**Product**
A standard-size analog servo for radio-controlled cars, boats and aircraft, sold with its horns and fixings. Hobbyists buy it to replace a worn or broken servo of any make, so it must drop into the same hole and take the same linkage. It carries our label where it shows once installed.

**Volume**
- 100,000 a year

**Performance at 6 V**
- Stall torque 0.71 N m, drawing 12 W
- 600 deg/s unloaded
- Holds 1.3 kg hung 18.5 mm from the shaft (0.24 N m) for long periods
- Takes 71 N from a rod 10 mm out on the horn
- Travel at least 90° each way; it can't be turned past a safe limit
- No more than 2° of play at the horn

**Size and mass**
- At most 32 mm deep below the mounting lugs, and 16 mm from their underside to the shaft's end
- At most 50 g with its lead, without the kit

**Must fit**
- Tray cut-out 41 x 20.5 mm, with a 5 x 1.5 mm notch for the lead at the shaft end
- Four mounting holes on 49 x 10 mm
- Shaft on the centreline, 10 mm (±0.5) from the middle of the mount
- 25-tooth, 5.9 mm output spline
- Receiver's three-pin header at 2.54 mm pitch, 4.8 to 6 V, pulses at 50 Hz; 1 to 2 ms gives ±60°
- Lead at least 250 mm long
- Rods of 1.5 mm wire, and ball links on 2.5 mm bolts

**Use and environment**
- Screwed to a plywood tray, and shielded from engine vibration
- Up to 40 °C, damp air and dust; no immersion
- Owners change stripped gears at home with a small screwdriver

## Design

## What the torque asks of a 20 mm body

The cut-out leaves a body 40.5 x 20 mm, with a band 0.15 mm proud. The widest section is 40.8 x 20.3 mm, so it clears the tray by 0.1 mm a side. With walls of about 1.25 mm, 17.4 mm is left inside for a motor.

A brushed can 17 mm across and 18 mm long gives 6.1 mN m at 2 A and runs at 17,800 rpm. At 90% a stage over four stages, the ratio must be 0.71 / (0.0061 x 0.656) = 177. The speed is then 17,800 / 177 = 100 rpm, or 600 deg/s before friction in the gears, so one ratio gives the torque and very nearly the speed.

## Motor upright at one end

The motor could lie along the case, but then the first mesh must turn a corner through a crown gear. Standing upright, it drives plain spur gears. Its 17 mm can puts its axis 10.1 mm from the middle, and the output is at 9.9 mm on the other side. The train has 20 mm to cross.

## Four stages on two pins

The output wheel has about 8.7 mm to the side wall, so its pitch radius can't pass about 8.1 mm. On 11 mm centres that allows a ratio of 2.8 at most; I take 26:10, or 2.6.

Three stages would leave 68:1 for the first two, or 8.25 each. On 9 mm centres their pinions would be 1.95 mm in pitch diameter, with no room for teeth round a 1.5 mm pin. So there are four stages: 50:10, 35:9, 28:8 and 26:10, which make 177.

Gears 1 and 3 share a centre pin. Gear 2 turns on an end pin in line with the motor. That pin could hang from the cover alone, but its socket there holds only 2.1 mm of it. A bridge over the motor pinion therefore holds its foot, and gear 2 is a hat whose hollow crown covers the bridge.

Both pins are hardened 1.5 mm dowels. A 2 mm pin would cut the rim under gear 1's pinion teeth from 0.69 to 0.44 mm.

## Teeth

Tooth force grows from 6.1 mN m / 1.5 mm = 4.1 N at the motor to 0.71 N m / 7.9 mm = 90 N at the output. Modules grow with it, from 0.3 to 0.6, and meshing faces from 1.2 to 5.1 mm. Teeth are short, at 25°, with round roots.

The motor pinion is hobbed brass. Gear 1 is fast and lightly loaded, so it is acetal. The other three are PA6-GF30. I estimate up to 96 MPa at their roots at stall, against about 110 MPa for the damp material at 23 °C. It is weaker at 40 °C beside a warm motor, so wider or metal wheels may be needed; this is still to be worked out and tested. Metal wheels would have more reserve but add mass and noise. I accept that a crash can strip a tooth, and make the gears easy to change.

Nylon swells in damp air, so its wheels are thinned by 0.07 mm. Gears 2 and 3 are filled evenly round their bores, which keeps weld lines out of the teeth.

## Output shaft, bearings and stops

Wheel, journal and spline are one moulding. A rod pulls at the horn arm, 7.35 mm above the upper bearing's middle, and the bearings are 9.1 mm apart. That puts 71 x 16.45 / 9.1 = 128 N on the upper one and 57 N on the lower. With the tooth load, either can see about 140 N.

Plain bushes at a friction coefficient of 0.2 would lose up to 0.15 N m, a fifth of the stall torque. I use two 6 x 10 x 2.5 mm ball bearings.

At the spline's root, 5.3 mm across with a 2.2 mm screw hole, bending and twisting each give about 25 MPa, or 50 MPa combined.

A nub on the wheel meets two ribs in the cover at ±100°. That is 10° beyond the widest command and 10° inside the potentiometer's travel.

## Reading the angle and driving the motor

A potentiometer geared off the train would put backlash into the feedback. Mine sits under the output and its shaft passes through the lower bearing. Four small ribs in the output gear grip it without play.

One 36 x 15.6 mm board lies under the motor, which is soldered straight to it. It carries an analog pulse comparator and a MOSFET bridge chopped at 23 kHz; a limiter for the motor's current isn't in the model yet. Three thin wires rise to the potentiometer.

## Three case mouldings

The middle case has a 1.8 mm deck and the bridge, which locate the motor, both pins, the potentiometer and the lower bearing, so one moulding sets the axes from below. The gear cover holds the upper bearing, the pin tops and the lugs. The base cover closes the board.

At 100,000 a year all three are injection moulded, with draft and cores that pull straight up or down. Filled nylon would be stronger, but it swells and shifts the gear centres; I choose polycarbonate. It cracks under lasting tension, so pins and bearings get only a 0.01 mm push fit in it, and the grease is silicone.

## Lead, horns and mounting

The flat three-core lead leaves just above the lower seam through a rubber bush, flush with the wall so that the body passes the cut-out. Bush and tray notch both suit its 4.2 x 1.4 mm section.

The straight horn has wire holes out to 18.5 mm and two ball-link holes. The star horn gives four directions. Both are PA6-GF30.

Rubber grommets slide into open-ended lug holes. Brass eyelets stop the screws once the rubber is squeezed by 0.2 mm.

## Assembly and gear changes

1. From below: potentiometer and its screw, then the motor with its pinion, glued, then the board, soldered to the motor's tags.
2. From above: gear 1 tilts in under the bridge, and both pins follow. Then come gear 2, lower bearing, output gear, gear 3, upper bearing and gear cover.
3. Bush, base cover and four 2 x 30 mm screws from below, which form their threads in the gear cover.
4. Label, tie and kit.

To change gears, the owner takes off the horn and removes those four screws. The pins pull out by hand. The base cover comes loose too, and the threads in the cover will wear with repeated use. They also stay in tension and could crack, so a test must show whether they need brass inserts.

## Check against the brief

- **Volume:** met; moulding, die work, bar turning with hobbing and board reflow all suit it, and the rest is bought.
- **Stall torque:** missed; it works out at 0.71 N m with no reserve, for 2 s at a time, and resistance in lead, bridge and warm winding will take it lower. More torque per ampere would cost speed, so the motor needs less resistance at the same torque per ampere, with its current limited to 2 A; to be tested.
- **Power:** met, 6 V x 2 A = 12 W.
- **Speed:** missed; it works out at 600 deg/s from the motor's rating, before friction in the gears, so it will fall somewhat short; how far is to be tested. A faster winding, which the model doesn't have, would take more than 12 W for the same torque: may the servo be slower, or draw more?
- **Lasting load:** 0.24 N m is a third of stall. I estimate that the winding loses 1 W while holding it, which warms the can by 40 K, and 1.8 W while lifting; to be tested at 40 °C.
- **Rod load:** the shaft's 50 MPa leaves out the notches at the spline's roots, which must still be worked out, and the teeth have little reserve; to be tested.
- **Travel and limit:** the limit is met, with stops at ±100°. The widest pulses call for ±90° with nothing to spare, so driven travel is to be tested. Running into a stop at full speed can still strip a gear, so the amplifier must clip wider pulses.
- **Play:** tooth clearance alone gives 0.9°. I estimate 1.4° with the pins' play. An output axis 0.06 mm off adds about 0.4°, and wide bores more, so 2° isn't shown until the tolerances are summed; to be tested.
- **Depth and height:** met, 28.3 mm below the lugs and 14.2 mm from there to the shaft's end.
- **Mass:** met, 40 to 46 g by estimate, of which the motor is 18 g.
- **Cut-out:** met as drawn, but 0.1 mm a side is little more than moulding scatter; to be tested on the first mouldings.
- **Holes, shaft position, spline, plug:** met, with holes on 49 x 10 mm, the shaft 9.9 mm from the middle, 25 teeth on 5.9 mm and contacts at 2.54 mm.
- **Supply and pulses:** the amplifier is designed for them; to be tested. Torque and speed fall at 4.8 V.
- **Lead:** met, about 290 mm.
- **Rods and ball links:** met, with 1.6 and 2.6 mm holes.
- **Label:** met, 10 x 13.4 mm on the top face.
- **Vibration:** to be tested.
- **Dust and damp:** lips and bush close the seams, but the shaft has an open 0.35 mm gap above an open bearing, which needs a shield or seal; to be tested.
- **Gear change:** met for gears 2 and 3, with one screwdriver: gear 3 reaches under the upper bearing but starts 1 mm above the middle case's rim, so it slides out sideways once its pin is pulled. Gear 1 lies partly under the output gear, which must first be pulled off the potentiometer's shaft; I estimate that this takes about 35 N. A new output gear also needs the two bearings moved over from the old one, where they sit 0.02 mm tight, so the spare is sold with its own pair pressed in, at a higher price; to be tested.

A lasting stall at 2 A would overheat the motor, which could burn someone or start a fire. The board therefore needs the missing limiter, to let more than 0.5 A through the motor for 2 s at most, which brings the 6.3 g rotor 24 J, or about 10 K. Then it must cut the current back to 0.5 A until the horn reaches its commanded angle. That holds 0.27 N m even without friction's help (6.1 mN m x 0.5 / 2 x 177) and warms the can by about 50 K (40 K x (0.27 / 0.24)²), still to be tested at 40 °C and with stalls in quick succession. It leaves an overloaded rudder only a quarter of the torque; whether an aircraft can bear that must be shown before the servo is sold for aircraft. Lifting 0.24 N m draws 0.68 A (2 A x 0.24 / 0.71), so such a lift must also end within 2 s.

The board has no fuse, so a bridge transistor that fails shorted can still overheat the motor, with the same danger of burns and fire. It must get one that passes 2 A for 2 s but not for long.

design.py (build123d, millimetres) builds the pieces and their assembly, and ends with product, the parts list, where each made piece names the folder of its shop programs. Its other words: bodies: what moves as one, the first standing still; joins: how the copies of a body hold; joints: a tree, each at 0 in the pose drawn; flexible: thin and springy; stops: copies that meet at the end of a range; couples: gears, screws, belts and cables; cables: drawn only; order: each copy with the way it comes from, and how far; show: about six seconds of the product at work; beside: lies by the product; in_place: wound, tied or threaded where it sits; yearly: how many are made in a year; spec: the ratings, loads, sizes and flows of such a product; turn: leaves its place by turning; drives: what moves each axis; tools: tool points with their payload; tolerances: datums, sizes and fits that matter, by piece. Part 1 of 2:

FILE: design.py
"""Standard-size analog RC servo with plastic gears, its lead and its kit of horns and fixings."""

from math import acos, atan, cos, hypot, pi, radians, sin, sqrt, tan

from build123d import *


# Case: the origin is the middle of the base, and the case's own x runs from the cable end to the motor end
SERVO = Rot(0, 0, -90)
LENGTH, WIDTH, HEIGHT, CORNER = 40.5, 20, 38, 1.8
SEAM_LOW, BAND_TOP, SEAM_HIGH, BAND = 6.4, 11.5, 24.4, 0.15
COVER_DRAFT, EDGE, SEAM_GROOVE = 2, 0.3, 0.15
WALL, DRAFT, INSIDE_R = 1.25, 0.6, 0.35
LIP_HEIGHT, LIP_INSET, LIP_PLAY, LIP_LEAD_IN = 0.6, 0.7, 0.1, 8  # stepped lips at both seams
SCREW_X, SCREW_Y = 17.9, 7.65
SCREWS = [(i * SCREW_X, j * SCREW_Y) for i in (-1, 1) for j in (-1, 1)]
SCREW_D, SCREW_LENGTH, SCREW_CLEAR, SCREW_PILOT, POST_R = 2, 30, 2.2, 1.7, 2.16

# Base cover
BASE_INSET, SLOPE_Z, SLOPE_IN = 0.1, 4.4, 1.4
HEAD_D, HEAD_SEAT, HEAD_ROOM = 3.4, 1.6, 2.1
FLOOR, LEDGES, LEDGE_WIDTH, LEDGE_SPAN, LEDGE_GAP = 1, (-16.5, -5, 4.5, 15), 1, 7, 0.2

# Gear cover. The lugs take the standard servo mount: a 41 x 20.5 cut-out, notched 5 x 1.5 for the lead, with holes on 49 x 10
LUG_Z, LUG_THICK, LUG_SPAN, LUG_CORNER = 28.3, 2.4, 54.2, 1.2
LUG_TOP = LUG_Z + LUG_THICK
MOUNT_X, MOUNT_Y, MOUNT_HOLE, MOUNT_SLOT = 49, 10, 4.4, 2.9
RIB_WIDTH, RIB_TOP, RIB_END, GUSSET_WIDTH, GUSSET_END = 1.15, 32.4, 25.6, 0.9, 22.4
END_X, SHOULDER_Z, EAVE_Z, BEVEL = 20.1, 33.2, 36.6, 2.55
TOWER_X, TOWER_R = -9.2, 10.7
SLOPE = [(14, EAVE_Z), (17.2, 35.3), (19.4, 33.9)]
ROLL_OVER = [(18.4, 34.7), (19.65, 33.4), (END_X, 32.2)]  # between the gussets the slope rounds into the end wall
CROWN_BLEND = 2
RING_OUT, RING_IN, RING_TOP, RING_FLOOR, SPLINE_HOLE = 6.2, 4.2, 39, 38.6, 6.6
GROOVE_X, GROOVE_PITCH, GROOVE_WIDTH, GROOVE_DEPTH, GROOVE_LOW, GROOVE_IN = -2.65, 2.35, 1.3, 0.4, 32.4, 5.3
LABEL_X, LABEL_LENGTH, LABEL_WIDTH, LABEL_CORNER, LABEL_THICK = 6.1, 10, 13.4, 0.6, 0.1
ATTIC_Z, ATTIC_WALL = 31.8, 1.35  # the narrower room over the output wheel

# Gear train as (module, teeth, shift): 5 x 3.89 x 3.5 x 2.6 = 177 to 1. Stages 2 and 4 are shifted out to their centres.
# Short 25 deg teeth, whose round roots blend into the flanks
MOTOR_PINION, WHEEL_1 = (0.3, 10, 0.2), (0.3, 50, -0.2)
PINION_1, WHEEL_2 = (0.4, 9, 0.28), (0.4, 35, 0.245)
PINION_2, WHEEL_3 = (0.5, 8, 0.25), (0.5, 28, -0.25)
PINION_3, WHEEL_4 = (0.6, 10, 0.3), (0.6, 26, 0.045)
PRESSURE_ANGLE, ADDENDUM, DEDENDUM, HOB_DEDENDUM, ROOT_RISE = 25, 0.95, 1.15, 1.25, 0.38  # tooth heights in modules
PINION_BACKLASH, WHEEL_BACKLASH, NYLON_BACKLASH = 0.01, 0.05, 0.07  # the nylon wheels have room to swell in damp air
OUTPUT_X = -9.9
CENTRE_X = OUTPUT_X + 11
MOTOR_X = CENTRE_X + WHEEL_1[0] * (WHEEL_1[1] + MOTOR_PINION[1]) / 2

# Heights in the gear room
DECK_UNDER, DECK_TOP, END_PLAY, FLOAT = 20.4, 22.2, 0.1, 0.2  # FLOAT: room over the pins
GEAR_1_Z, FACE_1, GEAR_1_TOP, DISH_1 = 22.5, 1.2, 25.9, 0.4
GEAR_2_Z, FACE_2, CROWN_TOP, CROWN_IN, CROWN_WALL = 24, 1.7, 31.1, 3.9, 1.1
GEAR_3_Z, FACE_3, GEARS_TOP = GEAR_1_TOP + END_PLAY, 3.5, 34.9
OUTPUT_Z, FACE_4 = 26, 5.1
BRIDGE_UNDER, BRIDGE_TOP, BRIDGE_R, BRIDGE_NOSE, BRIDGE_CUT = 24.6, 27.4, 3.5, 2, 1
CROWN_WEB, CROWN_HUB, RIM_3, DISH_3 = 1.2, 1.8, 4.6, 1.3
RIM_4, DISH_4 = 5.8, 0.8
RIM_1, GATE_WELL, GATE_WELL_DEPTH = 4, 2.4, 0.4  # gear 1's dish and a well in the pinions of gears 2 and 3 keep the gates' scars under the running faces

# Gear pins. The centre pin's bosses reach into the dishes of gears 1 and 3; at stall it presses its seats with 16 and 22 MPa
PIN_D, PIN_CHAMFER, PIN_BOSS, ROOF_RIB = 1.5, 0.15, 4, 1
CENTRE_PIN, CENTRE_PIN_Z, END_PIN, END_PIN_Z = 16, 20.6, 12, 25.1
DECK_BOSS_TOP = GEAR_1_Z + DISH_1 - END_PLAY

# Pins and bearings sit in full round seats, against shoulders. Seats and gear bores are formed by ground core pins, and held closer than the rest of a moulding.
# PC cracks under lasting tension, so it takes only a push fit, which also lets the gears be changed by hand. All on the diameter
PRESS, PUSH_FIT, SLIP_FIT, RUNNING_FIT, SEAT_PLAY = 0.02, 0.01, 0.01, 0.03, 0.1
GEAR_BORE = PIN_D + RUNNING_FIT
BORE_BAND, PIN_SEAT_BAND, PILOT_BAND, SEAT_BAND, JOURNAL_BAND = (-0.01, 0.055), (0, 0.065), (-0.01, 0.065), (-0.03, 0.065), (-0.06, 0.02)  # under and over the size
AXIS_ZONE = 0.12  # the circle that the axes of motor and output lie in
CRUSH_RIB, RIB_LENGTH, RIB_PRESS = 0.6, 2.2, 0.06  # short ribs grip the potentiometer's shaft, and let go at about 35 N

# Output shaft: the 25-tooth, 5.9 mm spline of standard (Futaba pattern) servo horns
SPLINE_D, SPLINE_ROOT, SPLINE_TEETH, SPLINE_LENGTH, SPLINE_TOP, SPLINE_LEAD_IN = 5.9, 5.3, 25, 3.8, 42.5, 0.2
HORN_PILOT, HORN_PILOT_DEPTH, HORN_PILOT_MOUTH = 2.2, 7, 2.4
BEARING_BORE, BEARING_D, BEARING_WIDTH, INNER_LAND, OUTER_LAND = 6, 10, 2.5, 3.6, 4.3  # two MR106
UPPER_BEARING_Z, COLLAR_D = 35.1, 6.7
TRAVEL, NUB_WIDTH, NUB_REACH, NUB_HEIGHT, STOP_WIDTH = 100, 3, 7.1, 3.3, 2.4

# Motor and potentiometer
MOTOR_D, MOTOR_LENGTH, MOTOR_PILOT, MOTOR_SHAFT, MOTOR_SHAFT_OUT, TAG_Y = 17, 18, 4.5, 1.5, 3.9, 5.6
CAN, END_CAP, PILOT_HEIGHT, PEG_X, PEG_D, ARMATURE_D, ARMATURE_LENGTH, ARMATURE_Z = 0.7, 1.6, 1.3, 5.5, 1.5, 11.6, 8.5, -3
MOTOR_OHMS = 3
PINION_Z, PINION_LENGTH, PINION_BORE, PINION_LEAD_IN = 21.9, 2.4, 1.45, 0.2
PARTITION, PARTITION_Z, PARTITION_ROOT, GLUE_GAP, SCREW_WAIST, DECK_RIB, UNIT_PLAY = 1.3, 14.5, 0.4, 0.12, 16, 1.25, 0.05
POT_SIDE, POT_HEIGHT, POT_BUSH, POT_SHAFT, POT_FLAT, POT_SHAFT_TOP = 10, 4.7, 4, 3, 0.8, 33.2
POT_EAR_X, POT_EAR_THICK, POT_SCREW, POT_TAG_Y, POT_TAG_PITCH, POT_TAG_DROP = 7.1, 1.2, (1.7, 5), 6.2, 2.5, 1.8
POT_BOSS, POT_PILOT, POT_RIB_HEIGHT, DECK_RIB_HEIGHT = 3.7, 1.45, 2.5, 2.8
POT_UNDER = DECK_UNDER - POT_HEIGHT
SOCKET_Z, STOP_Z = OUTPUT_Z + BEARING_WIDTH + 0.3, OUTPUT_Z + FACE_4 + 0.3

# Board
BOARD_LENGTH, BOARD_WIDTH, BOARD_THICK, BOARD_NOTCH, BOARD_HOLE = 36, 15.6, 0.8, (14.3, 4.1), 5
BOARD_Z = DECK_UNDER - MOTOR_LENGTH - BOARD_THICK
LEAD_PADS, LEAD_HOLE = [(-13.6, y) for y in (-2, 0, 2)], 1  # signal, supply, ground
POT_PADS, POT_HOLE = [(OUTPUT_X + k * POT_TAG_PITCH, -POT_TAG_Y) for k in (-1, 0, 1)], 0.7
MOTOR_PADS, MOTOR_HOLE = [(MOTOR_X, TAG_Y), (MOTOR_X, -TAG_Y)], 1.5  # plus, minus

# Lead, bush, tie and plug. The plug mates with a receiver's 2.54 mm three-pin header (JR pattern)
CORE_D, LEAD_Z, BUSH_X = 1.4, 7.7, -LENGTH / 2 - BAND
NOTCH_WIDTH, NOTCH_FLARE, NOTCH_HEIGHT, NECK_LENGTH, BUSH_RIM = 6.6, 0.4, 2 * (LEAD_Z - SEAM_LOW), 1.5, 0.8
BUSH_SQUEEZE = 0.4  # the case squeezes the bush's neck, and so grips the lead
PLUG_LENGTH, PLUG_WIDTH, PLUG_THICK, PLUG_PITCH = 14, 7.9, 2.6, 2.54
PLUG_AT, PLUG_HEADING, PLUG_LEAN = (-81.6, 19.3), 162, 35
TIE_AT, TIE_HEADING, TIE_WIDTH, TIE_THICK, STRANDS, STRAND_PITCH = (-68.8, 9.6), 15, 3, 0.3, 5, 1.5

# The lead's way over the floor, in the case's frame. Its first stretch as (x, y, z, lean of the flat cable from upright), then its four loops in plan
LEAD_OUT = [(BUSH_X - 2, 0, LEAD_Z, 90), (-32.2, 0.9, 7.4, 75), (-39.2, 1.5, 5.9, 50), (-48.4, 3.1, 3.7, 18), (-57.4, 5, 2.7, 0)]
LEAD_LOOPS = [
    [(-73.8, 0.1), (-76.5, -5.7), (-80.6, -8.6), (-84.8, -4.4), (-83.6, 1.6), (-77.2, 5.2)],
    [(-60.2, 8.5), (-52, 7.6), (-45, 7.3), (-40.9, 11.9), (-42.2, 17.5), (-47.6, 19.7), (-55.7, 14.4), (-61.8, 11.4)],
    [(-77.2, 6.9), (-83.7, 5.4), (-89.4, 9.7), (-90.7, 15), (-86.2, 17.6), (-79, 13.5), (-74.4, 11.2)],
    [(-61.2, 14.2), (-54.8, 19.3), (-53.2, 25.6), (-58, 30.5), (-62.6, 26.9), (-64.3, 19.6)],
]
LEAD_TAIL = (-75.8, 15.2, 2.8, 15)

# Horns: both stand on a splined hub
HORN_TOP, HORN_THICK, HORN_SEAT, HORN_RECESS, HORN_BORE, HORN_HOLE = 5.5, 2, 4.5, 6.4, 2.7, 1.6
HUB_D, HUB_SOCKET = 8.8, 3.3  # a push fit on the spline
ARM_WIDTH, ARM_SMALL_HOLES, ARM_LARGE_HOLES, ARM_LARGE_D = 11.6, (12.5, 15.5, 18.5), (9, 15), 2.6
STAR_D, STAR_HOLES, STAR_TIP_R, STAR_ROOT, STAR_COLLAR, STAR_COLLAR_HEIGHT = 24, (7.5, 10.5, 13.5, 16.5), 2.2, 3.2, 8.4, 0.65
GUIDE_WIDTH, GUIDE_HEIGHT = 0.3, 0.08
DIMPLE_D, DIMPLE_DEPTH, PIP_D, ARM_DIMPLE, STAR_DIMPLE = 2.2, 0.15, 1.2, (-0.6, -4.4), (-5.5, -2.5)

# Fixings of the kit
GROMMET_LENGTH, GROMMET_WIDTH, GROMMET_FLANGE, GROMMET_OFFSET, GROMMET_HOLE = 8.8, 6.5, 1.1, 0.7, 3
GROMMET_BOW, GROMMET_CORNERS = 0.3, (1.2, 0.55)  # the flanges thin toward their ends; the rounder corners pass the lug's gusset
GROMMET_HEIGHT, GROMMET_NECK = LUG_THICK + 2 * GROMMET_FLANGE, MOUNT_HOLE + 0.1  # moulded as high as it stands on its lug
EYELET_D, EYELET_BORE, EYELET_LENGTH, EYELET_FLANGE, EYELET_RIM = 2.9, 2.3, GROMMET_HEIGHT - 0.2, 4.8, 0.4
EYELET_RADII = (0.25, 0.3, 0.55)  # neck, lip and mouth
MOUNT_SCREW_D, MOUNT_SCREW_LENGTH, MOUNT_SCREW_HEAD, MOUNT_SCREW_PLAIN, MOUNT_SCREW_POINT = 2.2, 16, 5.4, 5, 2.6
HORN_SCREW_D, HORN_SCREW_LENGTH, HORN_SCREW_HEAD = 2.6, 7, 5.2

# Where the kit lies on the floor, as (x, y, heading)
ARM_AT, STAR_AT, HORN_SCREW_AT = (-30.9, -30.9, -109), (-6.6, -47.3, -64), (-46.6, -16.3, 89)
GROMMETS_AT = [(-60.1, 1.6, -113), (-61, -7.7, -112), (-71.9, 6.3, -111), (-73, -3.4, -112)]
EYELETS_AT = [(-45.4, 3.7, -97), (-40.4, 0.6, -125), (-37.6, -2.7, -127), (-34.2, -6.8, -151)]
MOUNT_SCREWS_AT = [(-61.3, 29.7, -89), (-55.7, 27.8, -102), (-50.8, 25.2, -111), (-46.2, 22.1, -120)]


def level(z):
    return Plane.XY.offset(z)


def outline(z, inset=0.0):
    """The case's plan at height z, drawn in by inset."""
    with BuildSketch(level(z)) as plan:
        RectangleRounded(LENGTH - 2 * inset, WIDTH - 2 * inset, max(CORNER - inset, 0.4))
    return plan.sketch


def discs(z, d, *places):
    """Circles of diameter d at height z."""
    with BuildSketch(level(z)) as plan:
        with Locations(*(places or [(0, 0)])):
            Circle(d / 2)
    return plan.sketch


def section(points, x=0.0):
    """A half section as (r, z) corners, about the upright axis through x."""
    with BuildSketch(Plane.XZ) as half:
        Polygon(*[(x + r, z) for r, z in points], align=None)
    return half.sketch


def upright(x):
    return Axis((x, 0, 0), (0, 0, 1))


def polar(r, angle):
    return r * cos(angle), r * sin(angle)


def teeth(gear, backlash, z, turned=False, dedendum=DEDENDUM):
    """Involute spur teeth at height z, with a tooth on +x, or a gap there if turned."""
    module, count, shift = gear
    alpha, pitch_r = radians(PRESSURE_ANGLE), module * count / 2
    base_r, tip_r, root_r = pitch_r * cos(alpha), pitch_r + module * (ADDENDUM + shift), pitch_r - module * (dedendum - shift)
    at_base = (pi / 2 + 2 * shift * tan(alpha) - backlash / module) / count + tan(alpha) - alpha
    start_r = max(base_r, root_r + ROOT_RISE * module)
    radii = [start_r + (tip_r - start_r) * share for share in (0, 0.15, 0.4, 0.7, 1)]
    flank = [(r, at_base - tan(acos(base_r / r)) + acos(base_r / r)) for r in radii]
    step, foot, tip = 2 * pi / count, flank[0][1], flank[-1][1]
    with BuildSketch(level(z)) as plan:
        with BuildLine():
            for k in range(count):
                mid = (k + turned / 2) * step
                Spline([polar(r, mid - a) for r, a in flank])
                ThreePointArc(polar(tip_r, mid - tip), polar(tip_r, mid), polar(tip_r, mid + tip))
                Spline([polar(r, mid + a) for r, a in reversed(flank)])
                ThreePointArc(polar(start_r, mid + foot), polar(root_r, mid + step / 2), polar(start_r, mid + step - foot))
        make_face()
    return plan.sketch


def serration(z, play=0.0):
    """The output spline at height z, grown by play on the diameter."""
    step, tip_r, root_r = 2 * pi / SPLINE_TEETH, (SPLINE_D + play) / 2, (SPLINE_ROOT + play) / 2
    tooth = [(root_r, -0.42), (tip_r, -0.1), (tip_r, 0.1), (root_r, 0.42)]
    with BuildSketch(level(z)) as plan:
        Polygon(*[polar(r, (k + share) * step) for k in range(SPLINE_TEETH) for r, share in tooth], align=None)
    return plan.sketch


def flatted(z, play=0.0):
    """The potentiometer's flatted shaft at height z, grown by play on the diameter."""
    with BuildSketch(level(z)) as plan:
        Circle((POT_SHAFT + play) / 2)
        with Locations(((POT_SHAFT + play) / 2 - POT_FLAT, 0)):
            Rectangle(POT_SHAFT, 2 * POT_SHAFT, align=(Align.MIN, Align.CENTER), mode=Mode.SUBTRACT)
    return plan.sketch


def socket(mouth, floor, d, x=0.0, lead_in=0.2):
    """Half section of a round seat with a lead-in, from its mouth to its floor."""
    way = 1 if floor > mouth else -1
    return section([(0, mouth), (d / 2 + lead_in, mouth), (d / 2, mouth + way * lead_in * 1.5), (d / 2, floor), (0, floor)], x)


def ribs_at(places, foot, mouth):
    """Upright crush ribs, from the foot of a seat to its mouth, where they run out."""
    r, shoulder = CRUSH_RIB / 2, mouth + (0.5 if foot > mouth else -0.5)
    with BuildPart() as ribs:
        rib = revolve(section([(0, foot), (r, foot), (r, shoulder), (r / 2, mouth), (0, mouth)]), Axis.Z, mode=Mode.PRIVATE)
        with Locations(*places):
            add(rib)
    return ribs.part


def dish(hub_r, rim_r, mouth, floor, corner=INSIDE_R):
    """Half section of what is cored out of a wheel between its hub, if it has one, and its rim."""
    with BuildSketch(Plane.XZ) as half:
        Polygon((hub_r, mouth), (rim_r, mouth), (rim_r - 0.08, floor), (hub_r + 0.08 if hub_r else 0, floor), align=None)
        fillet([v for v in half.vertices() if abs(v.Y - floor) < 0.01 and v.X > 0.01], corner)
    return half.sketch


def pinion_room():
    """Half section of the motor's pilot hole and of the hollow under the bridge."""
    r = (MOTOR_PILOT + SLIP_FIT) / 2
    return section([(0, DECK_UNDER), (r + 0.3, DECK_UNDER), (r, DECK_UNDER + 0.3), (r, DECK_TOP), (BRIDGE_NOSE + 0.1, BRIDGE_UNDER), (0, BRIDGE_UNDER)], MOTOR_X)


def notch(z, x=BUSH_X, squeeze=0.0, beyond=0.5):
    """The plan of the cable bush's notch at height z. It flares outward, so that the flush bush can't be pushed in."""
    half = (NOTCH_WIDTH + squeeze) / 2
    flare = NOTCH_FLARE / NECK_LENGTH
    with BuildSketch(level(z)) as plan:
        with Locations((x, 0)):
            outer, inner = half + NOTCH_FLARE + flare * beyond, half - flare * beyond
            Polygon((-beyond, -outer), (NECK_LENGTH + beyond, -inner), (NECK_LENGTH + beyond, inner), (-beyond, outer), align=None)
    return plan.sketch


def make_base_cover():
    lip_top = SEAM_LOW + LIP_HEIGHT
    with BuildPart() as base:
        # skin: a short upright wall, the slope to the floor, and round corners down to the screw heads
        loft([outline(SEAM_LOW, BASE_INSET), outline(SLOPE_Z, BASE_INSET + 0.1), outline(0, SLOPE_IN)], ruled=True)
        extrude(discs(SLOPE_Z, 2 * HEAD_ROOM - 0.05, *SCREWS), HEAD_SEAT - SLOPE_Z, taper=DRAFT)
        extrude(outline(SEAM_LOW, LIP_INSET), LIP_HEIGHT, taper=LIP_LEAD_IN)
        # room, round the screw posts and over the head seats
        with BuildPart(mode=Mode.SUBTRACT) as room:
            loft([outline(lip_top, WALL + 0.05), outline(SLOPE_Z - 0.5, WALL + 0.1), outline(FLOOR, SLOPE_IN + 0.8)], ruled=True)
            fillet(room.edges().group_by(Axis.Z)[0], INSIDE_R)
            extrude(discs(lip_top, 2 * POST_R, *SCREWS), FLOOR - lip_top, taper=-DRAFT, mode=Mode.SUBTRACT)
            extrude(discs(HEAD_SEAT + FLOOR, 2 * (HEAD_ROOM + 1), *SCREWS), -HEAD_SEAT, taper=-2, mode=Mode.SUBTRACT)
        # corners cut away for the screw heads
        with BuildSketch(level(HEAD_SEAT)):
            with GridLocations(2 * SCREW_X + 4, 2 * SCREW_Y + 4, 2, 2):
                RectangleRounded(2 * HEAD_ROOM + 4, 2 * HEAD_ROOM + 4, HEAD_ROOM)
        extrude(amount=-HEAD_SEAT, taper=-2, mode=Mode.SUBTRACT)
        extrude(discs(HEAD_SEAT, SCREW_CLEAR, *SCREWS), lip_top - HEAD_SEAT, taper=-DRAFT, mode=Mode.SUBTRACT)
        # ledges that catch the board and the motor in a knock
        with BuildSketch(level(BOARD_Z - LEDGE_GAP)):
            with Locations(*[(x, 0) for x in LEDGES]):
                SlotOverall(LEDGE_SPAN, LEDGE_WIDTH, rotation=90)
        extrude(amount=FLOOR - BOARD_Z + LEDGE_GAP, taper=-2)
        # gap in the lip for the cable bush
        extrude(notch(lip_top), -LIP_HEIGHT, taper=2, mode=Mode.SUBTRACT)
    return base.part


def make_middle_case():
    rebate_top, lip_top = SEAM_LOW + LIP_HEIGHT, SEAM_HIGH + LIP_HEIGHT
    boss_top, spigot_r = OUTPUT_Z + BEARING_WIDTH, (BEARING_BORE + PUSH_FIT) / 2
    with BuildPart() as case:
        # skin: the wall, and the band that stands a little proud of it
        extrude(outline(BAND_TOP, -BAND), SEAM_LOW - BAND_TOP, taper=DRAFT)
        extrude(outline(BAND_TOP), SEAM_HIGH - BAND_TOP, taper=DRAFT)
        extrude(outline(SEAM_HIGH, LIP_INSET + LIP_PLAY), LIP_HEIGHT, taper=LIP_LEAD_IN)
        # gear well over the deck, the motor's room under it, and the notch for the cable bush
        with BuildPart(mode=Mode.SUBTRACT) as well:
            extrude(outline(lip_top, WALL + 0.15), DECK_TOP - lip_top, taper=DRAFT)
            fillet(well.edges().group_by(Axis.Z)[0], INSIDE_R)
            extrude(discs(lip_top, 2 * POST_R, *SCREWS), DECK_TOP - lip_top, taper=-DRAFT, mode=Mode.SUBTRACT)
        extrude(outline(SEAM_LOW, LIP_INSET - LIP_PLAY), LIP_HEIGHT, taper=DRAFT, mode=Mode.SUBTRACT)
        with BuildPart(mode=Mode.SUBTRACT) as room:
            extrude(outline(rebate_top, WALL - 0.1), DECK_UNDER - rebate_top, taper=DRAFT)
            fillet(room.edges().group_by(Axis.Z)[-1], INSIDE_R)
            extrude(discs(rebate_top, 2 * POST_R, *SCREWS), DECK_UNDER - rebate_top, taper=-DRAFT, mode=Mode.SUBTRACT)
        extrude(notch(SEAM_LOW), NOTCH_HEIGHT, taper=DRAFT, mode=Mode.SUBTRACT)
        # a peg that takes the motor's torque and keys its polarity, and the partition that it is glued to, which also backs the centre pin's socket
        extrude(discs(DECK_UNDER, PEG_D, (MOTOR_X + PEG_X, 0)), -CAN, taper=5)
        with BuildSketch(Plane.XZ):
            face, lean = MOTOR_X - MOTOR_D / 2 - GLUE_GAP, (DECK_UNDER - PARTITION_Z) * tan(radians(DRAFT))
            Polygon((face - PARTITION, DECK_UNDER), (face - PARTITION + lean, PARTITION_Z), (face - lean, PARTITION_Z),
                    (face, DECK_UNDER - PARTITION_ROOT), (face + PARTITION_ROOT, DECK_UNDER), align=None)
        extrude(amount=(WIDTH - WALL) / 2, both=True)
        # ribs that clock the potentiometer, and its screw boss
        with BuildSketch(level(DECK_UNDER)):
            with Locations((OUTPUT_X, 0)):
                with PolarLocations((POT_SIDE + DECK_RIB) / 2 + SEAT_PLAY, 2, start_angle=180, angular_range=180):
                    Rectangle(DECK_RIB, 0.7 * POT_SIDE)
        extrude(amount=-POT_RIB_HEIGHT, taper=DRAFT)
        ear_x, ear_top = OUTPUT_X + POT_EAR_X, POT_UNDER + POT_EAR_THICK
        extrude(discs(DECK_UNDER, POT_BOSS, (ear_x, 0)), ear_top - DECK_UNDER, taper=DRAFT)
        revolve(socket(ear_top, POT_UNDER + POT_SCREW[1] + 0.5, POT_PILOT, ear_x), upright(ear_x), mode=Mode.SUBTRACT)
        # boss for the lower bearing, braced by ribs and bored for the potentiometer
        with BuildSketch(level(DECK_TOP)):
            with Locations((OUTPUT_X, 0)):
                Rectangle(DECK_RIB, WIDTH - 2 * WALL)
                Rectangle(LENGTH / 2 - WALL + OUTPUT_X, DECK_RIB, align=(Align.MAX, Align.CENTER))
        extrude(amount=DECK_RIB_HEIGHT, taper=DRAFT)
        with BuildSketch(level(DECK_TOP + DECK_RIB_HEIGHT)):  # three steps on the ribs carry the inner ring
            with Locations((OUTPUT_X, 0)):
                with PolarLocations(0, 3, start_angle=90, angular_range=270):
                    Rectangle(COLLAR_D / 2 + 0.1, DECK_RIB - 0.1, align=(Align.MIN, Align.CENTER))
        extrude(amount=OUTPUT_Z - DECK_TOP - DECK_RIB_HEIGHT)
        revolve(section([(0, DECK_TOP), (spigot_r + 0.04, DECK_TOP), (spigot_r, OUTPUT_Z), (spigot_r, boss_top - 0.3), (spigot_r - 0.2, boss_top), (0, boss_top)], OUTPUT_X), upright(OUTPUT_X))
        bush_r, bore_r = (POT_BUSH + SEAT_PLAY) / 2, POT_SHAFT / 2 + 0.15
        revolve(section([(0, DECK_UNDER), (bush_r + 0.3, DECK_UNDER), (bush_r, DECK_UNDER + 0.3), (bush_r, DECK_TOP - 0.2), (bore_r + 0.07, DECK_TOP + 0.2), (bore_r, boss_top), (0, boss_top)], OUTPUT_X), upright(OUTPUT_X), mode=Mode.SUBTRACT)
        # bridge over the motor pinion, open toward gear 1
        with BuildSketch(level(DECK_TOP)):
            with Locations((MOTOR_X, 0)):
                Circle(BRIDGE_R)
            with Locations((MOTOR_X - BRIDGE_CUT, 0)):
                Rectangle(2 * BRIDGE_R, 3 * BRIDGE_R, align=(Align.MAX, Align.CENTER), mode=Mode.SUBTRACT)
        extrude(amount=BRIDGE_TOP - DECK_TOP, taper=DRAFT)
        extrude(discs(BRIDGE_UNDER, 2 * BRIDGE_NOSE, (MOTOR_X, 0)), BRIDGE_TOP - BRIDGE_UNDER, taper=DRAFT)
        revolve(pinion_room(), upright(MOTOR_X), mode=Mode.SUBTRACT)
        # pin sockets
        extrude(discs(DECK_TOP, PIN_BOSS, (CENTRE_X, 0)), DECK_BOSS_TOP - DECK_TOP, taper=10)
        for x, mouth, floor in ((CENTRE_X, DECK_BOSS_TOP, CENTRE_PIN_Z), (MOTOR_X, BRIDGE_TOP, END_PIN_Z)):
            revolve(socket(mouth, floor, PIN_D - PUSH_FIT, x, lead_in=0.1), upright(x), mode=Mode.SUBTRACT)
        # screw holes, cored from both ends
        for end in (rebate_top, lip_top):
            extrude(discs(SCREW_WAIST, SCREW_CLEAR, *SCREWS), end - SCREW_WAIST, taper=-0.5, mode=Mode.SUBTRACT)
    return case.part


def cover_half_width(z):
    return WIDTH / 2 - (z - LUG_Z) * tan(radians(COVER_DRAFT))


def tower_plan(z, inset, x_end):
    """The plan of the gear cover's hood: round at the cable end, square at x_end."""
    half, r = cover_half_width(EAVE_Z) - inset, TOWER_R - inset
    x = TOWER_X - sqrt(r * r - half * half)
    with BuildSketch(level(z)) as plan:
        with BuildLine():
            Polyline((x, -half), (x_end, -half), (x_end, half), (x, half))
            ThreePointArc((x, half), (TOWER_X - r, 0), (x, -half))
        make_face()
    return plan.sketch


def cover_skin():
    """The gear cover's outer shape as one solid."""
    tip, eave_half = LUG_SPAN / 2 + 1, cover_half_width(EAVE_Z)
    with BuildPart() as skin:
        with BuildSketch(level(LUG_Z)):
            RectangleRounded(LUG_SPAN, WIDTH, LUG_CORNER)
        extrude(amount=EAVE_Z - LUG_Z, taper=COVER_DRAFT)
        # side view: the curved slope to the far lug, and the shoulder's fall to the near one
        with BuildSketch(Plane.XZ) as side_view:
            with BuildLine():
                ThreePointArc(*SLOPE)
                Polyline(SLOPE[2], (GUSSET_END, LUG_TOP), (tip, LUG_TOP), (tip, HEIGHT), (-tip, HEIGHT), (-tip, LUG_TOP), (-GUSSET_END, LUG_TOP),
                         (-END_X, SHOULDER_Z), (-END_X, EAVE_Z), SLOPE[0])
            make_face()
            fillet([v for v in side_view.vertices() if SLOPE[0][0] <= v.X <= GUSSET_END or v.X == -GUSSET_END], 0.8)
        extrude(amount=WIDTH, both=True, mode=Mode.SUBTRACT)
        # shoulders beside the round tower
        with BuildSketch(level(EAVE_Z)):
            with Locations((TOWER_X, 0)):
                Rectangle(tip, 2 * WIDTH, align=(Align.MAX, Align.CENTER))
                Circle(TOWER_R, mode=Mode.SUBTRACT)
        extrude(amount=SHOULDER_Z - EAVE_Z, taper=COVER_DRAFT, mode=Mode.SUBTRACT)
        # soft edges where the roof, shoulders and lugs meet the outer walls
        upper = [e for e in skin.edges() if (e @ 0.5).Z > LUG_TOP - 0.01 and abs((e % 0.5).Z) < 0.9]
        fillet([e for e in upper if abs((p := e @ 0.5).Y) > eave_half - 0.01 or abs(p.X) > RIB_END or p.X < 0 and p.Z > SHOULDER_Z + 1], EDGE)
        # end walls between the gussets
        with BuildSketch(level(SHOULDER_Z + 1)):
            with GridLocations(2 * END_X + 6, 0, 2, 1):
                Rectangle(6, 2 * (cover_half_width(SHOULDER_Z) - GUSSET_WIDTH))
        extrude(amount=LUG_TOP - SHOULDER_Z - 1, taper=2, mode=Mode.SUBTRACT)
        with BuildSketch(Plane.XZ):
            with BuildLine():
                ThreePointArc(*ROLL_OVER)
                Polyline(ROLL_OVER[2], (END_X + 1, ROLL_OVER[2][1]), (END_X + 1, ROLL_OVER[0][1]), ROLL_OVER[0])
            make_face()
        extrude(amount=cover_half_width(SHOULDER_Z) - GUSSET_WIDTH, both=True, mode=Mode.SUBTRACT)
        # bevelled crown
        with BuildPart() as crown:
            loft([tower_plan(EAVE_Z - 0.1, EDGE - 0.1, SLOPE[0][0]), tower_plan(HEIGHT, BEVEL, SLOPE[0][0] - BEVEL)], ruled=True)
            fillet([e for e in crown.edges() if (e @ 0.5).Z > EAVE_Z + 0.1], CROWN_BLEND)
        # skirt under the lugs, its edge broken at the seam
        extrude(outline(LUG_Z), SEAM_HIGH - LUG_Z, taper=DRAFT)
        chamfer(skin.faces().sort_by(Axis.Z)[0].edges(), SEAM_GROOVE)
        # a round-backed rib on each lug
        with BuildPart() as ribs:
            with BuildSketch(Plane.XZ):
                for side in (-1, 1):
                    Polygon(*[(side * x, z) for x, z in ((END_X - 0.3, LUG_Z + 1), (RIB_END, LUG_Z + 1), (RIB_END, LUG_TOP + 0.45), (END_X - 0.3, RIB_TOP))][::side], align=None)
            extrude(amount=RIB_WIDTH / 2, both=True)
            fillet([e for e in ribs.edges() if (p := e @ 0.5).Z > LUG_Z + 1.1 and abs(p.X) > END_X], 0.45)
        # ring round the spline
        with BuildSketch(Plane.XZ):
            with BuildLine():
                Polyline([(OUTPUT_X + r, z) for r, z in ((RING_OUT - 1.2, RING_TOP), (RING_IN + 0.3, RING_TOP), (RING_IN, RING_FLOOR), (0, RING_FLOOR), (0, HEIGHT), (RING_OUT, HEIGHT))])
                RadiusArc((OUTPUT_X + RING_OUT, HEIGHT), (OUTPUT_X + RING_OUT - 1.2, RING_TOP), -1.3)
            make_face()
        revolve(axis=upright(OUTPUT_X))
        # three grooves over each bevel
        for side in (-1, 1):
            with BuildPart(mode=Mode.SUBTRACT):
                with BuildSketch(level(HEIGHT)):
                    with Locations((GROOVE_X, side * (GROOVE_IN + 4))):
                        with GridLocations(GROOVE_PITCH, 0, 3, 1):
                            SlotOverall(8, GROOVE_WIDTH, rotation=90)
                extrude(amount=GROOVE_LOW - HEIGHT, taper=DRAFT)
                with BuildSketch(Plane.YZ):
                    Polygon(*[(side * y, z) for y, z in (
                        (0, GROOVE_LOW - 1), (WIDTH / 2 + 0.6, GROOVE_LOW - 1), (cover_half_width(GROOVE_LOW) - GROOVE_DEPTH, GROOVE_LOW + 0.4),
                        (eave_half - GROOVE_DEPTH, EAVE_Z - 0.25), (eave_half - BEVEL - 0.1, HEIGHT - GROOVE_DEPTH), (0, HEIGHT - GROOVE_DEPTH))], align=None)
                extrude(amount=LENGTH / 2, both=True, mode=Mode.SUBTRACT)
        # label recess
        with BuildSketch(level(HEIGHT)):
            with Locations((LABEL_X, 0)):
                RectangleRounded(LABEL_LENGTH + 0.3, LABEL_WIDTH + 0.3, LABEL_CORNER + 0.15)
        extrude(amount=-LABEL_THICK, mode=Mode.SUBTRACT)
        # open-ended mounting holes
        with BuildSketch(level(LUG_TOP)):
            with GridLocations(MOUNT_X, MOUNT_Y, 2, 2):
                Circle(MOUNT_HOLE / 2)
            with GridLocations(MOUNT_X + 4, MOUNT_Y, 2, 2):
                Rectangle(4, MOUNT_SLOT)
        extrude(amount=-LUG_THICK, taper=DRAFT, mode=Mode.SUBTRACT)
    return skin.part


def make_gear_cover():
    rebate_top, ceiling = SEAM_HIGH + LIP_HEIGHT, HEIGHT - WALL
    seat_r, seat_top = (BEARING_D - PUSH_FIT) / 2, UPPER_BEARING_Z + BEARING_WIDTH + END_PLAY
    pins = ((CENTRE_X, GEARS_TOP - DISH_3 + END_PLAY, CENTRE_PIN_Z + CENTRE_PIN), (MOTOR_X, GEARS_TOP + END_PLAY, END_PIN_Z + END_PIN))  # x, boss's face, pin's top
    skin = cover_skin()
    with BuildPart() as cover:
        add(skin)
        extrude(outline(SEAM_HIGH, LIP_INSET), LIP_HEIGHT, taper=DRAFT, mode=Mode.SUBTRACT)
        # the gear room follows the skin
        with BuildPart(mode=Mode.SUBTRACT):
            extrude(outline(rebate_top, WALL), ATTIC_Z - rebate_top, taper=DRAFT)
            steps = ((ATTIC_Z, ATTIC_WALL), (EAVE_Z - 0.8, ATTIC_WALL + 0.05), (ceiling, BEVEL + 0.7))
            loft([tower_plan(z, inset, END_X - WALL - 0.2 - inset / 10) for z, inset in steps], ruled=True)
            with BuildSketch(Plane.XZ):
                Polygon((SLOPE[0][0] - BEVEL - 0.3, ceiling), *[(x - 0.6, z - 1.1) for x, z in SLOPE], (END_X, ATTIC_Z - 0.2), (END_X, HEIGHT), (SLOPE[0][0] - BEVEL - 0.3, HEIGHT), align=None)
            extrude(amount=WIDTH, both=True, mode=Mode.SUBTRACT)
            # left standing in it: screw posts, the bearing's boss, two pin bosses tied to the side walls, and two stop ribs for the output gear's nub
            extrude(discs(rebate_top, 2 * POST_R, *SCREWS), ceiling - rebate_top, taper=-DRAFT, mode=Mode.SUBTRACT)
            extrude(discs(UPPER_BEARING_Z, 2 * (seat_r + WALL), (OUTPUT_X, 0)), ceiling - UPPER_BEARING_Z, taper=-2, mode=Mode.SUBTRACT)
            for x, boss_z, _ in pins:
                extrude(discs(boss_z, PIN_BOSS, (x, 0)), ceiling - boss_z, taper=-2, mode=Mode.SUBTRACT)
                with BuildSketch(level(GEARS_TOP + 0.4)):
                    with Locations((x, 0)):
                        Rectangle(ROOF_RIB, WIDTH)
                extrude(amount=ceiling - GEARS_TOP - 0.4, taper=-2, mode=Mode.SUBTRACT)
            with BuildSketch(level(STOP_Z)):
                for side in (-1, 1):
                    with Locations(Location((OUTPUT_X, 0), 180 + side * TRAVEL)):
                        with Locations((seat_r + 0.2, side * (NUB_WIDTH + STOP_WIDTH) / 2)):
                            Rectangle(4, STOP_WIDTH, align=(Align.MIN, Align.CENTER))
            extrude(amount=ceiling - STOP_Z, taper=-DRAFT, mode=Mode.SUBTRACT)
        # seat of the upper bearing, whose shoulder catches the outer ring only
        revolve(section([(0, UPPER_BEARING_Z), (seat_r + 0.2, UPPER_BEARING_Z), (seat_r, UPPER_BEARING_Z + 0.3), (seat_r, seat_top), (seat_r - 0.7, seat_top),
                         (SPLINE_HOLE / 2 + 0.05, seat_top + 0.1), (SPLINE_HOLE / 2, RING_FLOOR), (0, RING_FLOOR)], OUTPUT_X), upright(OUTPUT_X), mode=Mode.SUBTRACT)
        # pin sockets and screw pilots
        for x, boss_z, pin_top in pins:
            revolve(socket(boss_z, pin_top + FLOAT, PIN_D + SLIP_FIT, x), upright(x), mode=Mode.SUBTRACT)
        extrude(discs(rebate_top, SCREW_PILOT + 0.08, *SCREWS), HEAD_SEAT + SCREW_LENGTH + 0.6 - rebate_top, taper=DRAFT, mode=Mode.SUBTRACT)
        extrude(discs(rebate_top, SCREW_CLEAR, *SCREWS), 0.4, taper=30, mode=Mode.SUBTRACT)
    return cover.part


def make_label():
    with BuildPart() as label:
        with BuildSketch():
            RectangleRounded(LABEL_LENGTH, LABEL_WIDTH, LABEL_CORNER)
        extrude(amount=LABEL_THICK)
    return label.part


def make_motor_pinion():
    with BuildPart() as pinion:
        extrude(teeth(MOTOR_PINION, PINION_BACKLASH, 0, dedendum=HOB_DEDENDUM), PINION_LENGTH)
        extrude(discs(0, PINION_BORE), PINION_LENGTH, mode=Mode.SUBTRACT)
        chamfer(pinion.faces().sort_by(Axis.Z)[0].inner_wires()[0].edges(), PINION_LEAD_IN)
    return pinion.part


def make_gear_1():
    with BuildPart() as gear:
        extrude(teeth(WHEEL_1, WHEEL_BACKLASH, 0), FACE_1)
        extrude(teeth(PINION_1, PINION_BACKLASH, FACE_1), GEAR_1_TOP - GEAR_1_Z - FACE_1)
        revolve(dish(0, RIM_1, 0, DISH_1, corner=0.2), Axis.Z, mode=Mode.SUBTRACT)
        revolve(socket(DISH_1, GEAR_1_TOP - GEAR_1_Z, GEAR_BORE), Axis.Z, mode=Mode.SUBTRACT)
    return gear.part


def make_gear_2():  # a hat whose crown covers the bridge; its hub hangs down inside, for a long bore
    crown, top, hub = CROWN_TOP - GEAR_2_Z, GEARS_TOP - GEAR_2_Z, BRIDGE_TOP + END_PLAY - GEAR_2_Z
    ceiling = crown - CROWN_WEB
    with BuildPart() as gear:
        extrude(teeth(WHEEL_2, NYLON_BACKLASH, 0), FACE_2)
        extrude(discs(FACE_2, 2 * (CROWN_IN + CROWN_WALL)), crown - FACE_2, taper=1)
        fillet(gear.faces().sort_by(Axis.Z)[-1].edges(), 0.8)
        extrude(teeth(PINION_2, PINION_BACKLASH, crown, turned=True), top - crown)
        revolve(section([(0, 0), (CROWN_IN, 0), (CROWN_IN - 0.1, ceiling - 0.2), (CROWN_IN - 0.3, ceiling), (CROWN_HUB + 0.2, ceiling), (CROWN_HUB, hub), (0, hub)]), Axis.Z, mode=Mode.SUBTRACT)
        revolve(socket(hub, top, GEAR_BORE), Axis.Z, mode=Mode.SUBTRACT)
        extrude(discs(top, GATE_WELL), -GATE_WELL_DEPTH, taper=5, mode=Mode.SUBTRACT)
    return gear.part


def make_gear_3():
    top = GEARS_TOP - GEAR_3_Z
    with BuildPart() as gear:
        extrude(teeth(PINION_3, PINION_BACKLASH, 0, turned=True), top - FACE_3)
        extrude(teeth(WHEEL_3, NYLON_BACKLASH, top - FACE_3), FACE_3)
        revolve(dish(0, RIM_3, top, top - DISH_3), Axis.Z, mode=Mode.SUBTRACT)
        extrude(discs(0, GEAR_BORE), top, mode=Mode.SUBTRACT)
        extrude(discs(0, GATE_WELL), GATE_WELL_DEPTH, taper=5, mode=Mode.SUBTRACT)
    return gear.part


def make_output_gear():
    shoulder, top = UPPER_BEARING_Z - OUTPUT_Z, SPLINE_TOP - OUTPUT_Z
    neck, journal_r, seat_r = top - SPLINE_LENGTH, (BEARING_BORE + PRESS) / 2, (BEARING_D - PRESS) / 2
    bearing_top, socket_z, web = shoulder + BEARING_WIDTH, SOCKET_Z - OUTPUT_Z, FACE_4 - DISH_4
    with BuildPart() as gear:
        # wheel, collar, journal and stop nub
        extrude(teeth(WHEEL_4, NYLON_BACKLASH, 0), FACE_4)
        revolve(dish(COLLAR_D / 2 - 0.5, RIM_4, FACE_4, web), Axis.Z, mode=Mode.SUBTRACT)
        revolve(section([(0, web), (COLLAR_D / 2 + 0.08, web), (COLLAR_D / 2, shoulder), (journal_r, shoulder),
                         (journal_r, bearing_top), (SPLINE_D / 2 + 0.01, neck), (0, neck)]), Axis.Z)
        with BuildSketch(level(web)):
            Rectangle(NUB_REACH, NUB_WIDTH + 0.02, align=(Align.MAX, Align.CENTER))
        extrude(amount=FACE_4 + NUB_HEIGHT - web, taper=DRAFT)
        # spline with its lead-in, and the core hole for the horn screw
        extrude(serration(neck), SPLINE_LENGTH)
        revolve(section([(SPLINE_D / 2 - SPLINE_LEAD_IN, top), (SPLINE_D / 2 + SPLINE_LEAD_IN, top - 2 * SPLINE_LEAD_IN), (SPLINE_D / 2 + SPLINE_LEAD_IN, top)]), Axis.Z, mode=Mode.SUBTRACT)
        revolve(section([(0, top), (HORN_PILOT_MOUTH / 2, top), (HORN_PILOT / 2 + 0.04, top - 0.4), (HORN_PILOT / 2 - 0.04, top - HORN_PILOT_DEPTH), (0, top - HORN_PILOT_DEPTH)]), Axis.Z, mode=Mode.SUBTRACT)
        # seat of the lower bearing and socket for the potentiometer
        revolve(section([(0, 0), (seat_r + 0.2, 0), (seat_r, 0.3), (seat_r, BEARING_WIDTH), (seat_r - 0.7, BEARING_WIDTH), (seat_r - 0.9, socket_z), (0, socket_z)]), Axis.Z, mode=Mode.SUBTRACT)
        socket_top, rib_out = POT_SHAFT_TOP + 0.4 - OUTPUT_Z, (CRUSH_RIB - RIB_PRESS) / 2
        extrude(flatted(socket_z, SEAT_PLAY), socket_top - socket_z, mode=Mode.SUBTRACT)
        extrude(flatted(socket_z, 0.5), 0.4, taper=30, mode=Mode.SUBTRACT)
        # two ribs on the flat and two behind it leave the feedback no backlash
        on_flat = [(POT_SHAFT / 2 - POT_FLAT + rib_out, side * POT_SHAFT / 4) for side in (-1, 1)]
        behind = [polar(POT_SHAFT / 2 + rib_out, side * radians(130)) for side in (-1, 1)]
        add(ribs_at(on_flat + behind, socket_top, socket_top - RIB_LENGTH))
    return gear.part


def make_bearing_inner():
    r = BEARING_BORE / 2
    with BuildPart() as ring:
        revolve(section([(r, 0), (INNER_LAND, 0), (INNER_LAND, BEARING_WIDTH), (r, BEARING_WIDTH)]), Axis.Z)
    return ring.part


def make_bearing_outer():
    r, cage_r, cage_top = BEARING_D / 2, INNER_LAND + UNIT_PLAY, BEARING_WIDTH - 0.2
    with BuildPart() as ring:
        revolve(section([(OUTER_LAND, 0), (r, 0), (r, BEARING_WIDTH), (OUTER_LAND, BEARING_WIDTH), (OUTER_LAND, cage_top), (cage_r, cage_top), (cage_r, 0.2), (OUTER_LAND, 0.2)]), Axis.Z)
    return ring.part


def dowel(length):
    with BuildPart() as pin:
        extrude(discs(0, PIN_D), length)
        chamfer(pin.edges().filter_by(GeomType.CIRCLE), PIN_CHAMFER)
    return pin.part


def make_centre_pin():
    return dowel(CENTRE_PIN)


def make_end_pin():
    return dowel(END_PIN)


def make_motor():  # can, magnets, end cap and solder tags; the origin is the middle of its front face
    r, pilot_r, bore_r, back = MOTOR_D / 2, MOTOR_PILOT / 2, MOTOR_SHAFT / 2 + 0.02, -MOTOR_LENGTH
    with BuildPart() as motor:
        revolve(section([(bore_r, PILOT_HEIGHT), (pilot_r - 0.2, PILOT_HEIGHT), (pilot_r, PILOT_HEIGHT - 0.2), (pilot_r, 0), (r, 0), (r, back + END_CAP), (r - 0.9, back + END_CAP), (r - 1, back),
                         (pilot_r, back), (pilot_r, back - 1), (0, back - 1), (0, back), (bore_r, back), (bore_r, back + 2), (r - CAN, back + 2), (r - CAN, -CAN), (bore_r, -CAN)]), Axis.Z)
        fillet([e for e in motor.edges().filter_by(GeomType.CIRCLE) if abs(e.radius - r) < 0.01 and abs(e.arc_center.Z) < 0.01], 0.6)
        extrude(discs(0, PEG_D + 0.1, (PEG_X, 0)), -CAN, mode=Mode.SUBTRACT)  # its only hole, so it seats one way round
        with BuildSketch(level(ARMATURE_Z + 1)):
            Circle(r - CAN / 2)
            Circle(ARMATURE_D / 2 + 0.25, mode=Mode.SUBTRACT)
            Rectangle(4, MOTOR_D, mode=Mode.SUBTRACT)
        extrude(amount=-ARMATURE_LENGTH - 2)
        with BuildSketch(level(back)):
            with Locations((0, TAG_Y), (0, -TAG_Y)):
                Rectangle(1.2, 0.3)
        extrude(amount=-BOARD_THICK - 0.3)
    return motor.part


def make_motor_rotor():  # shaft, three wound poles and commutator
    with BuildPart() as rotor:
        extrude(discs(UNIT_PLAY - MOTOR_LENGTH, MOTOR_SHAFT), MOTOR_LENGTH - UNIT_PLAY + MOTOR_SHAFT_OUT)
        chamfer(rotor.edges().filter_by(GeomType.CIRCLE), 0.15)
        with BuildSketch(level(ARMATURE_Z)):
            Circle(ARMATURE_D / 2)
            with PolarLocations(ARMATURE_D / 2, 3):
                Rectangle(6, 1.2, mode=Mode.SUBTRACT)
        extrude(amount=-ARMATURE_LENGTH)
        with BuildSketch(level(ARMATURE_Z + 1.4)):
            with PolarLocations(3.2, 3, start_angle=60):
                RectangleRounded(2.8, 4.4, 0.8)
        extrude(amount=-ARMATURE_LENGTH - 2.8)
        extrude(discs(-CAN - UNIT_PLAY, 3), CAN + 2 * UNIT_PLAY + 2 - MOTOR_LENGTH)
    return rotor.part


def make_potentiometer():  # body, bush, ear and tags; the origin is the middle of its front face
    with BuildPart() as pot:
        with BuildSketch():
            RectangleRounded(POT_SIDE, POT_SIDE, 0.8)
        extrude(amount=-POT_HEIGHT)
        extrude(discs(0, POT_BUSH), 1.2)
        with BuildSketch(level(-POT_HEIGHT)):
            SlotCenterPoint((POT_EAR_X - 1.5, 0), (POT_EAR_X, 0), POT_BOSS)
            with Locations((POT_EAR_X, 0)):
                Circle(POT_SCREW[0] / 2 + 0.1, mode=Mode.SUBTRACT)
        extrude(amount=POT_EAR_THICK)
        with BuildSketch(Plane.YZ):
            foot, side = -POT_HEIGHT - POT_TAG_DROP, POT_SIDE / 2
            Polygon((side, 0.7 - POT_HEIGHT), (POT_TAG_Y - 0.15, 0.7 - POT_HEIGHT), (POT_TAG_Y - 0.15, foot), (POT_TAG_Y + 0.15, foot), (POT_TAG_Y + 0.15, 1 - POT_HEIGHT), (side, 1 - POT_HEIGHT), align=None)
        tag = extrude(amount=0.5, both=True, mode=Mode.PRIVATE)
        with GridLocations(POT_TAG_PITCH, 0, 3, 1):
            add(tag, rotation=(0, 0, 180))
        extrude(discs(1.2, POT_SHAFT + 0.06), -POT_HEIGHT, mode=Mode.SUBTRACT)
    return pot.part


def make_potentiometer_shaft():
    foot, flat_from = 1.2 - POT_HEIGHT + UNIT_PLAY, SOCKET_Z - 0.2 - DECK_UNDER
    with BuildPart() as shaft:
        extrude(discs(foot, POT_SHAFT), flat_from - foot)
        extrude(flatted(flat_from), POT_SHAFT_TOP - DECK_UNDER - flat_from)
        chamfer(shaft.faces().sort_by(Axis.Z)[-1].edges(), 0.25)
    return shaft.part


def board_outline():
    with BuildSketch() as plan:
        Rectangle(BOARD_LENGTH, BOARD_WIDTH)
        with GridLocations(2 * BOARD_NOTCH[0] + 10, 2 * BOARD_NOTCH[1] + 10, 2, 2):
            RectangleRounded(10, 10, 2.5, mode=Mode.SUBTRACT)
        with Locations((MOTOR_X, 0)):
            Circle(BOARD_HOLE / 2, mode=Mode.SUBTRACT)
    return plan.sketch


def make_board():
    with BuildPart() as board:
        extrude(board_outline(), BOARD_THICK)
        for pads, hole in ((LEAD_PADS, LEAD_HOLE), (POT_PADS, POT_HOLE), (MOTOR_PADS, MOTOR_HOLE)):
            extrude(discs(0, hole, *pads), BOARD_THICK, mode=Mode.SUBTRACT)
    return board.part

def make_cable_bush():  # flush with the end wall, so that the case passes its cut-out; the origin is where the lead leaves it
    high = NOTCH_HEIGHT + BUSH_SQUEEZE
    with BuildPart() as bush:
        extrude(notch(-high / 2, 0, BUSH_SQUEEZE, beyond=0), high)
        with BuildSketch(Plane.YZ.offset(NECK_LENGTH)):
            RectangleRounded(NOTCH_WIDTH + 2 * BUSH_RIM, NOTCH_HEIGHT + 2 * BUSH_RIM, 0.6)
        extrude(amount=1)
        with BuildSketch(Plane.YZ):
            SlotOverall(3 * CORE_D, CORE_D)
        extrude(amount=NECK_LENGTH + 1, mode=Mode.SUBTRACT)
    return bush.part


def make_plug():  # the wires enter at x = 0
    with BuildPart() as plug:
        with BuildSketch(Plane.YZ) as end:
            Rectangle(PLUG_WIDTH, PLUG_THICK)
            chamfer(end.vertices().group_by(Axis.Y)[0], 0.6)
        extrude(amount=PLUG_LENGTH)
        # contact cavities, pin entries and latch windows
        with BuildSketch(Plane.YZ):
            with GridLocations(PLUG_PITCH, 0, 3, 1):
                Rectangle(1.7, 1.7)
        extrude(amount=PLUG_LENGTH - 0.8, mode=Mode.SUBTRACT)
        with BuildSketch(Plane.YZ.offset(PLUG_LENGTH)):
            with GridLocations(PLUG_PITCH, 0, 3, 1):
                Rectangle(1.5, 1.5)
        extrude(amount=-0.8, taper=20, mode=Mode.SUBTRACT)
        with BuildSketch(level(PLUG_THICK / 2)):
            with Locations((PLUG_LENGTH - 4, 0)):
                with GridLocations(0, PLUG_PITCH, 1, 3):
                    Rectangle(3.5, 1.4)
        extrude(amount=-0.6, mode=Mode.SUBTRACT)
    return plug.part


def make_plug_contact():  # crimp barrel and box for a 0.64 square pin
    with BuildPart() as contact:
        with BuildSketch(Plane.YZ.offset(1.5)):
            Circle(0.82)
        extrude(amount=5.5)
        with BuildSketch(Plane.YZ.offset(7)):
            Rectangle(1.68, 1.68)
            Rectangle(0.7, 0.7, mode=Mode.SUBTRACT)
        extrude(amount=PLUG_LENGTH - 7.8)
        with BuildSketch(Plane.YZ.offset(1.5)):
            Circle(CORE_D / 2)
        extrude(amount=2, mode=Mode.SUBTRACT)
    return contact.part


def make_twist_tie():  # a wired band round the five strands, its twisted ends laid back along the top
    wide, high = STRANDS * STRAND_PITCH + 0.1, 3 * CORE_D + 0.1
    with BuildPart() as tie:
        for rise, width in ((TIE_THICK / 2, TIE_WIDTH), (TIE_THICK, 0.6)):
            with BuildSketch(Plane.YZ):
                RectangleRounded(wide + 2 * rise, high + 2 * rise, 0.7 + rise)
                RectangleRounded(wide, high, 0.7, mode=Mode.SUBTRACT)
            extrude(amount=width / 2, both=True)
        with BuildSketch(Plane.XZ.offset(wide / 2)):
            with Locations((0.5, high / 2 + 0.45)):
                Ellipse(0.9, 0.4)
        extrude(amount=-wide)
    return tie.part


def horn_hub():
    """Half section of the hub that both horns stand on"""
    return section([(0, 0), (HUB_D / 2 - 0.1, 0), (HUB_D / 2, HORN_TOP - HORN_THICK), (0, HORN_TOP - HORN_THICK)])


def horn_screw_seat(top):
    """Half section of the spline's lead-in, and of the horn screw's hole and recess."""
    with BuildSketch(Plane.XZ) as half:
        Polygon((0, 0), (SPLINE_D / 2 + 0.2, 0), (SPLINE_ROOT / 2 - 0.1, 0.6), (HORN_BORE / 2, 0.6), (HORN_BORE / 2, HORN_SEAT), (HORN_RECESS / 2 - 0.1, HORN_SEAT), (HORN_RECESS / 2, top), (0, top), align=None)
    return half.sketch


def dimple(place):
    """The ring-shaped dimple round a pip on a horn's top face."""
    with BuildPart() as ring:
        half = section([(PIP_D / 2, HORN_TOP), (PIP_D / 2 + 0.1, HORN_TOP - DIMPLE_DEPTH), (DIMPLE_D / 2, HORN_TOP)])
        with Locations(place):
            add(revolve(half, Axis.Z, mode=Mode.PRIVATE))
    return ring.part


def make_straight_horn():
    left, right = max(ARM_SMALL_HOLES), max(ARM_LARGE_HOLES)
    with BuildPart() as horn:
        with BuildSketch(level(HORN_TOP - HORN_THICK)):
            with Locations(((right - left) / 2, 0)):
                SlotCenterToCenter(left + right, ARM_WIDTH)
        extrude(amount=HORN_THICK, taper=1)
        fillet(horn.faces().sort_by(Axis.Z)[-1].edges(), 0.25)
        revolve(horn_hub(), Axis.Z)
        revolve(horn_screw_seat(HORN_TOP), Axis.Z, mode=Mode.SUBTRACT)
        extrude(serration(0, -PUSH_FIT), HUB_SOCKET, mode=Mode.SUBTRACT)
        add(dimple(ARM_DIMPLE), mode=Mode.SUBTRACT)
        extrude(discs(HORN_TOP, HORN_HOLE, *[(-r, 0) for r in ARM_SMALL_HOLES]), -HORN_THICK, mode=Mode.SUBTRACT)
        extrude(discs(HORN_TOP, ARM_LARGE_D, *[(r, 0) for r in ARM_LARGE_HOLES]), -HORN_THICK, mode=Mode.SUBTRACT)
    return horn.part


def make_star_horn():
    collar_top, tip = HORN_TOP + STAR_COLLAR_HEIGHT, max(STAR_HOLES)
    lean = atan((STAR_ROOT - STAR_TIP_R) / (tip - STAR_D / 2 + 1))
    with BuildPart() as horn:
        with BuildSketch(level(HORN_TOP - HORN_THICK)) as plan:
            with BuildSketch(mode=Mode.PRIVATE) as arm:
                with BuildLine():
                    x, y = tip + STAR_TIP_R * sin(lean), STAR_TIP_R * cos(lean)
                    Polyline((x, y), (STAR_D / 2 - 1, STAR_ROOT), (STAR_D / 2 - 1, -STAR_ROOT), (x, -y))
                    ThreePointArc((x, -y), (tip + STAR_TIP_R, 0), (x, y))
                make_face()
            Circle(STAR_D / 2)
            with PolarLocations(0, 4):
                add(arm.sketch)
            fillet([v for v in plan.vertices() if abs(hypot(v.X, v.Y) - STAR_D / 2) < 0.01], 1)
        extrude(amount=HORN_THICK, taper=1)
        fillet(horn.faces().sort_by(Axis.Z)[-1].edges(), 0.25)
        # raised guide lines for drilling further holes
        with BuildSketch(level(HORN_TOP)):
            for r in reversed(STAR_HOLES[:2]):
                Circle(r + GUIDE_WIDTH / 2)
                Circle(r - GUIDE_WIDTH / 2, mode=Mode.SUBTRACT)
            for angle in (45, 135):
                Rectangle(STAR_D - 1, GUIDE_WIDTH, rotation=angle)
        extrude(amount=GUIDE_HEIGHT)
        revolve(section([(0, HORN_TOP), (STAR_COLLAR / 2, HORN_TOP), (HORN_RECESS / 2 + 0.45, collar_top), (0, collar_top)]), Axis.Z)
        revolve(horn_hub(), Axis.Z)
        revolve(horn_screw_seat(collar_top), Axis.Z, mode=Mode.SUBTRACT)
        extrude(serration(0, -PUSH_FIT), HUB_SOCKET, mode=Mode.SUBTRACT)
        add(dimple(STAR_DIMPLE), mode=Mode.SUBTRACT)
        with BuildSketch(level(collar_top)):
            for r in STAR_HOLES:
                with PolarLocations(r, 4):
                    Circle(HORN_HOLE / 2)
        extrude(amount=HORN_TOP - HORN_THICK - collar_top, mode=Mode.SUBTRACT)
    return horn.part


def make_grommet():  # its groove takes a lug, with the rounder corners toward the case; the screw presses its flanges by a tenth, down to the eyelet
    end, flat = GROMMET_LENGTH / 2, EYELET_FLANGE / 2
    with BuildPart() as grommet:
        with BuildSketch() as plan:
            with Locations((GROMMET_OFFSET, 0)):
                Rectangle(GROMMET_WIDTH, GROMMET_LENGTH)
            for side, radius in zip((0, -1), GROMMET_CORNERS):
                fillet(plan.vertices().group_by(Axis.X)[side], radius)
        extrude(amount=GROMMET_FLANGE)
        fillet(grommet.edges().group_by(Axis.Z)[0], 0.4)
        with BuildSketch(Plane.YZ):
            for side in (-1, 1):
                Polygon(*[(side * y, z) for y, z in ((flat, 0), (end, 0), (end, GROMMET_BOW))][::side], align=None)
        extrude(amount=GROMMET_WIDTH, both=True, mode=Mode.SUBTRACT)
        mirror(about=level(GROMMET_HEIGHT / 2))
        extrude(discs(GROMMET_FLANGE, GROMMET_NECK), LUG_THICK)
        extrude(discs(0, GROMMET_HOLE), GROMMET_HEIGHT, mode=Mode.SUBTRACT)
    return grommet.part
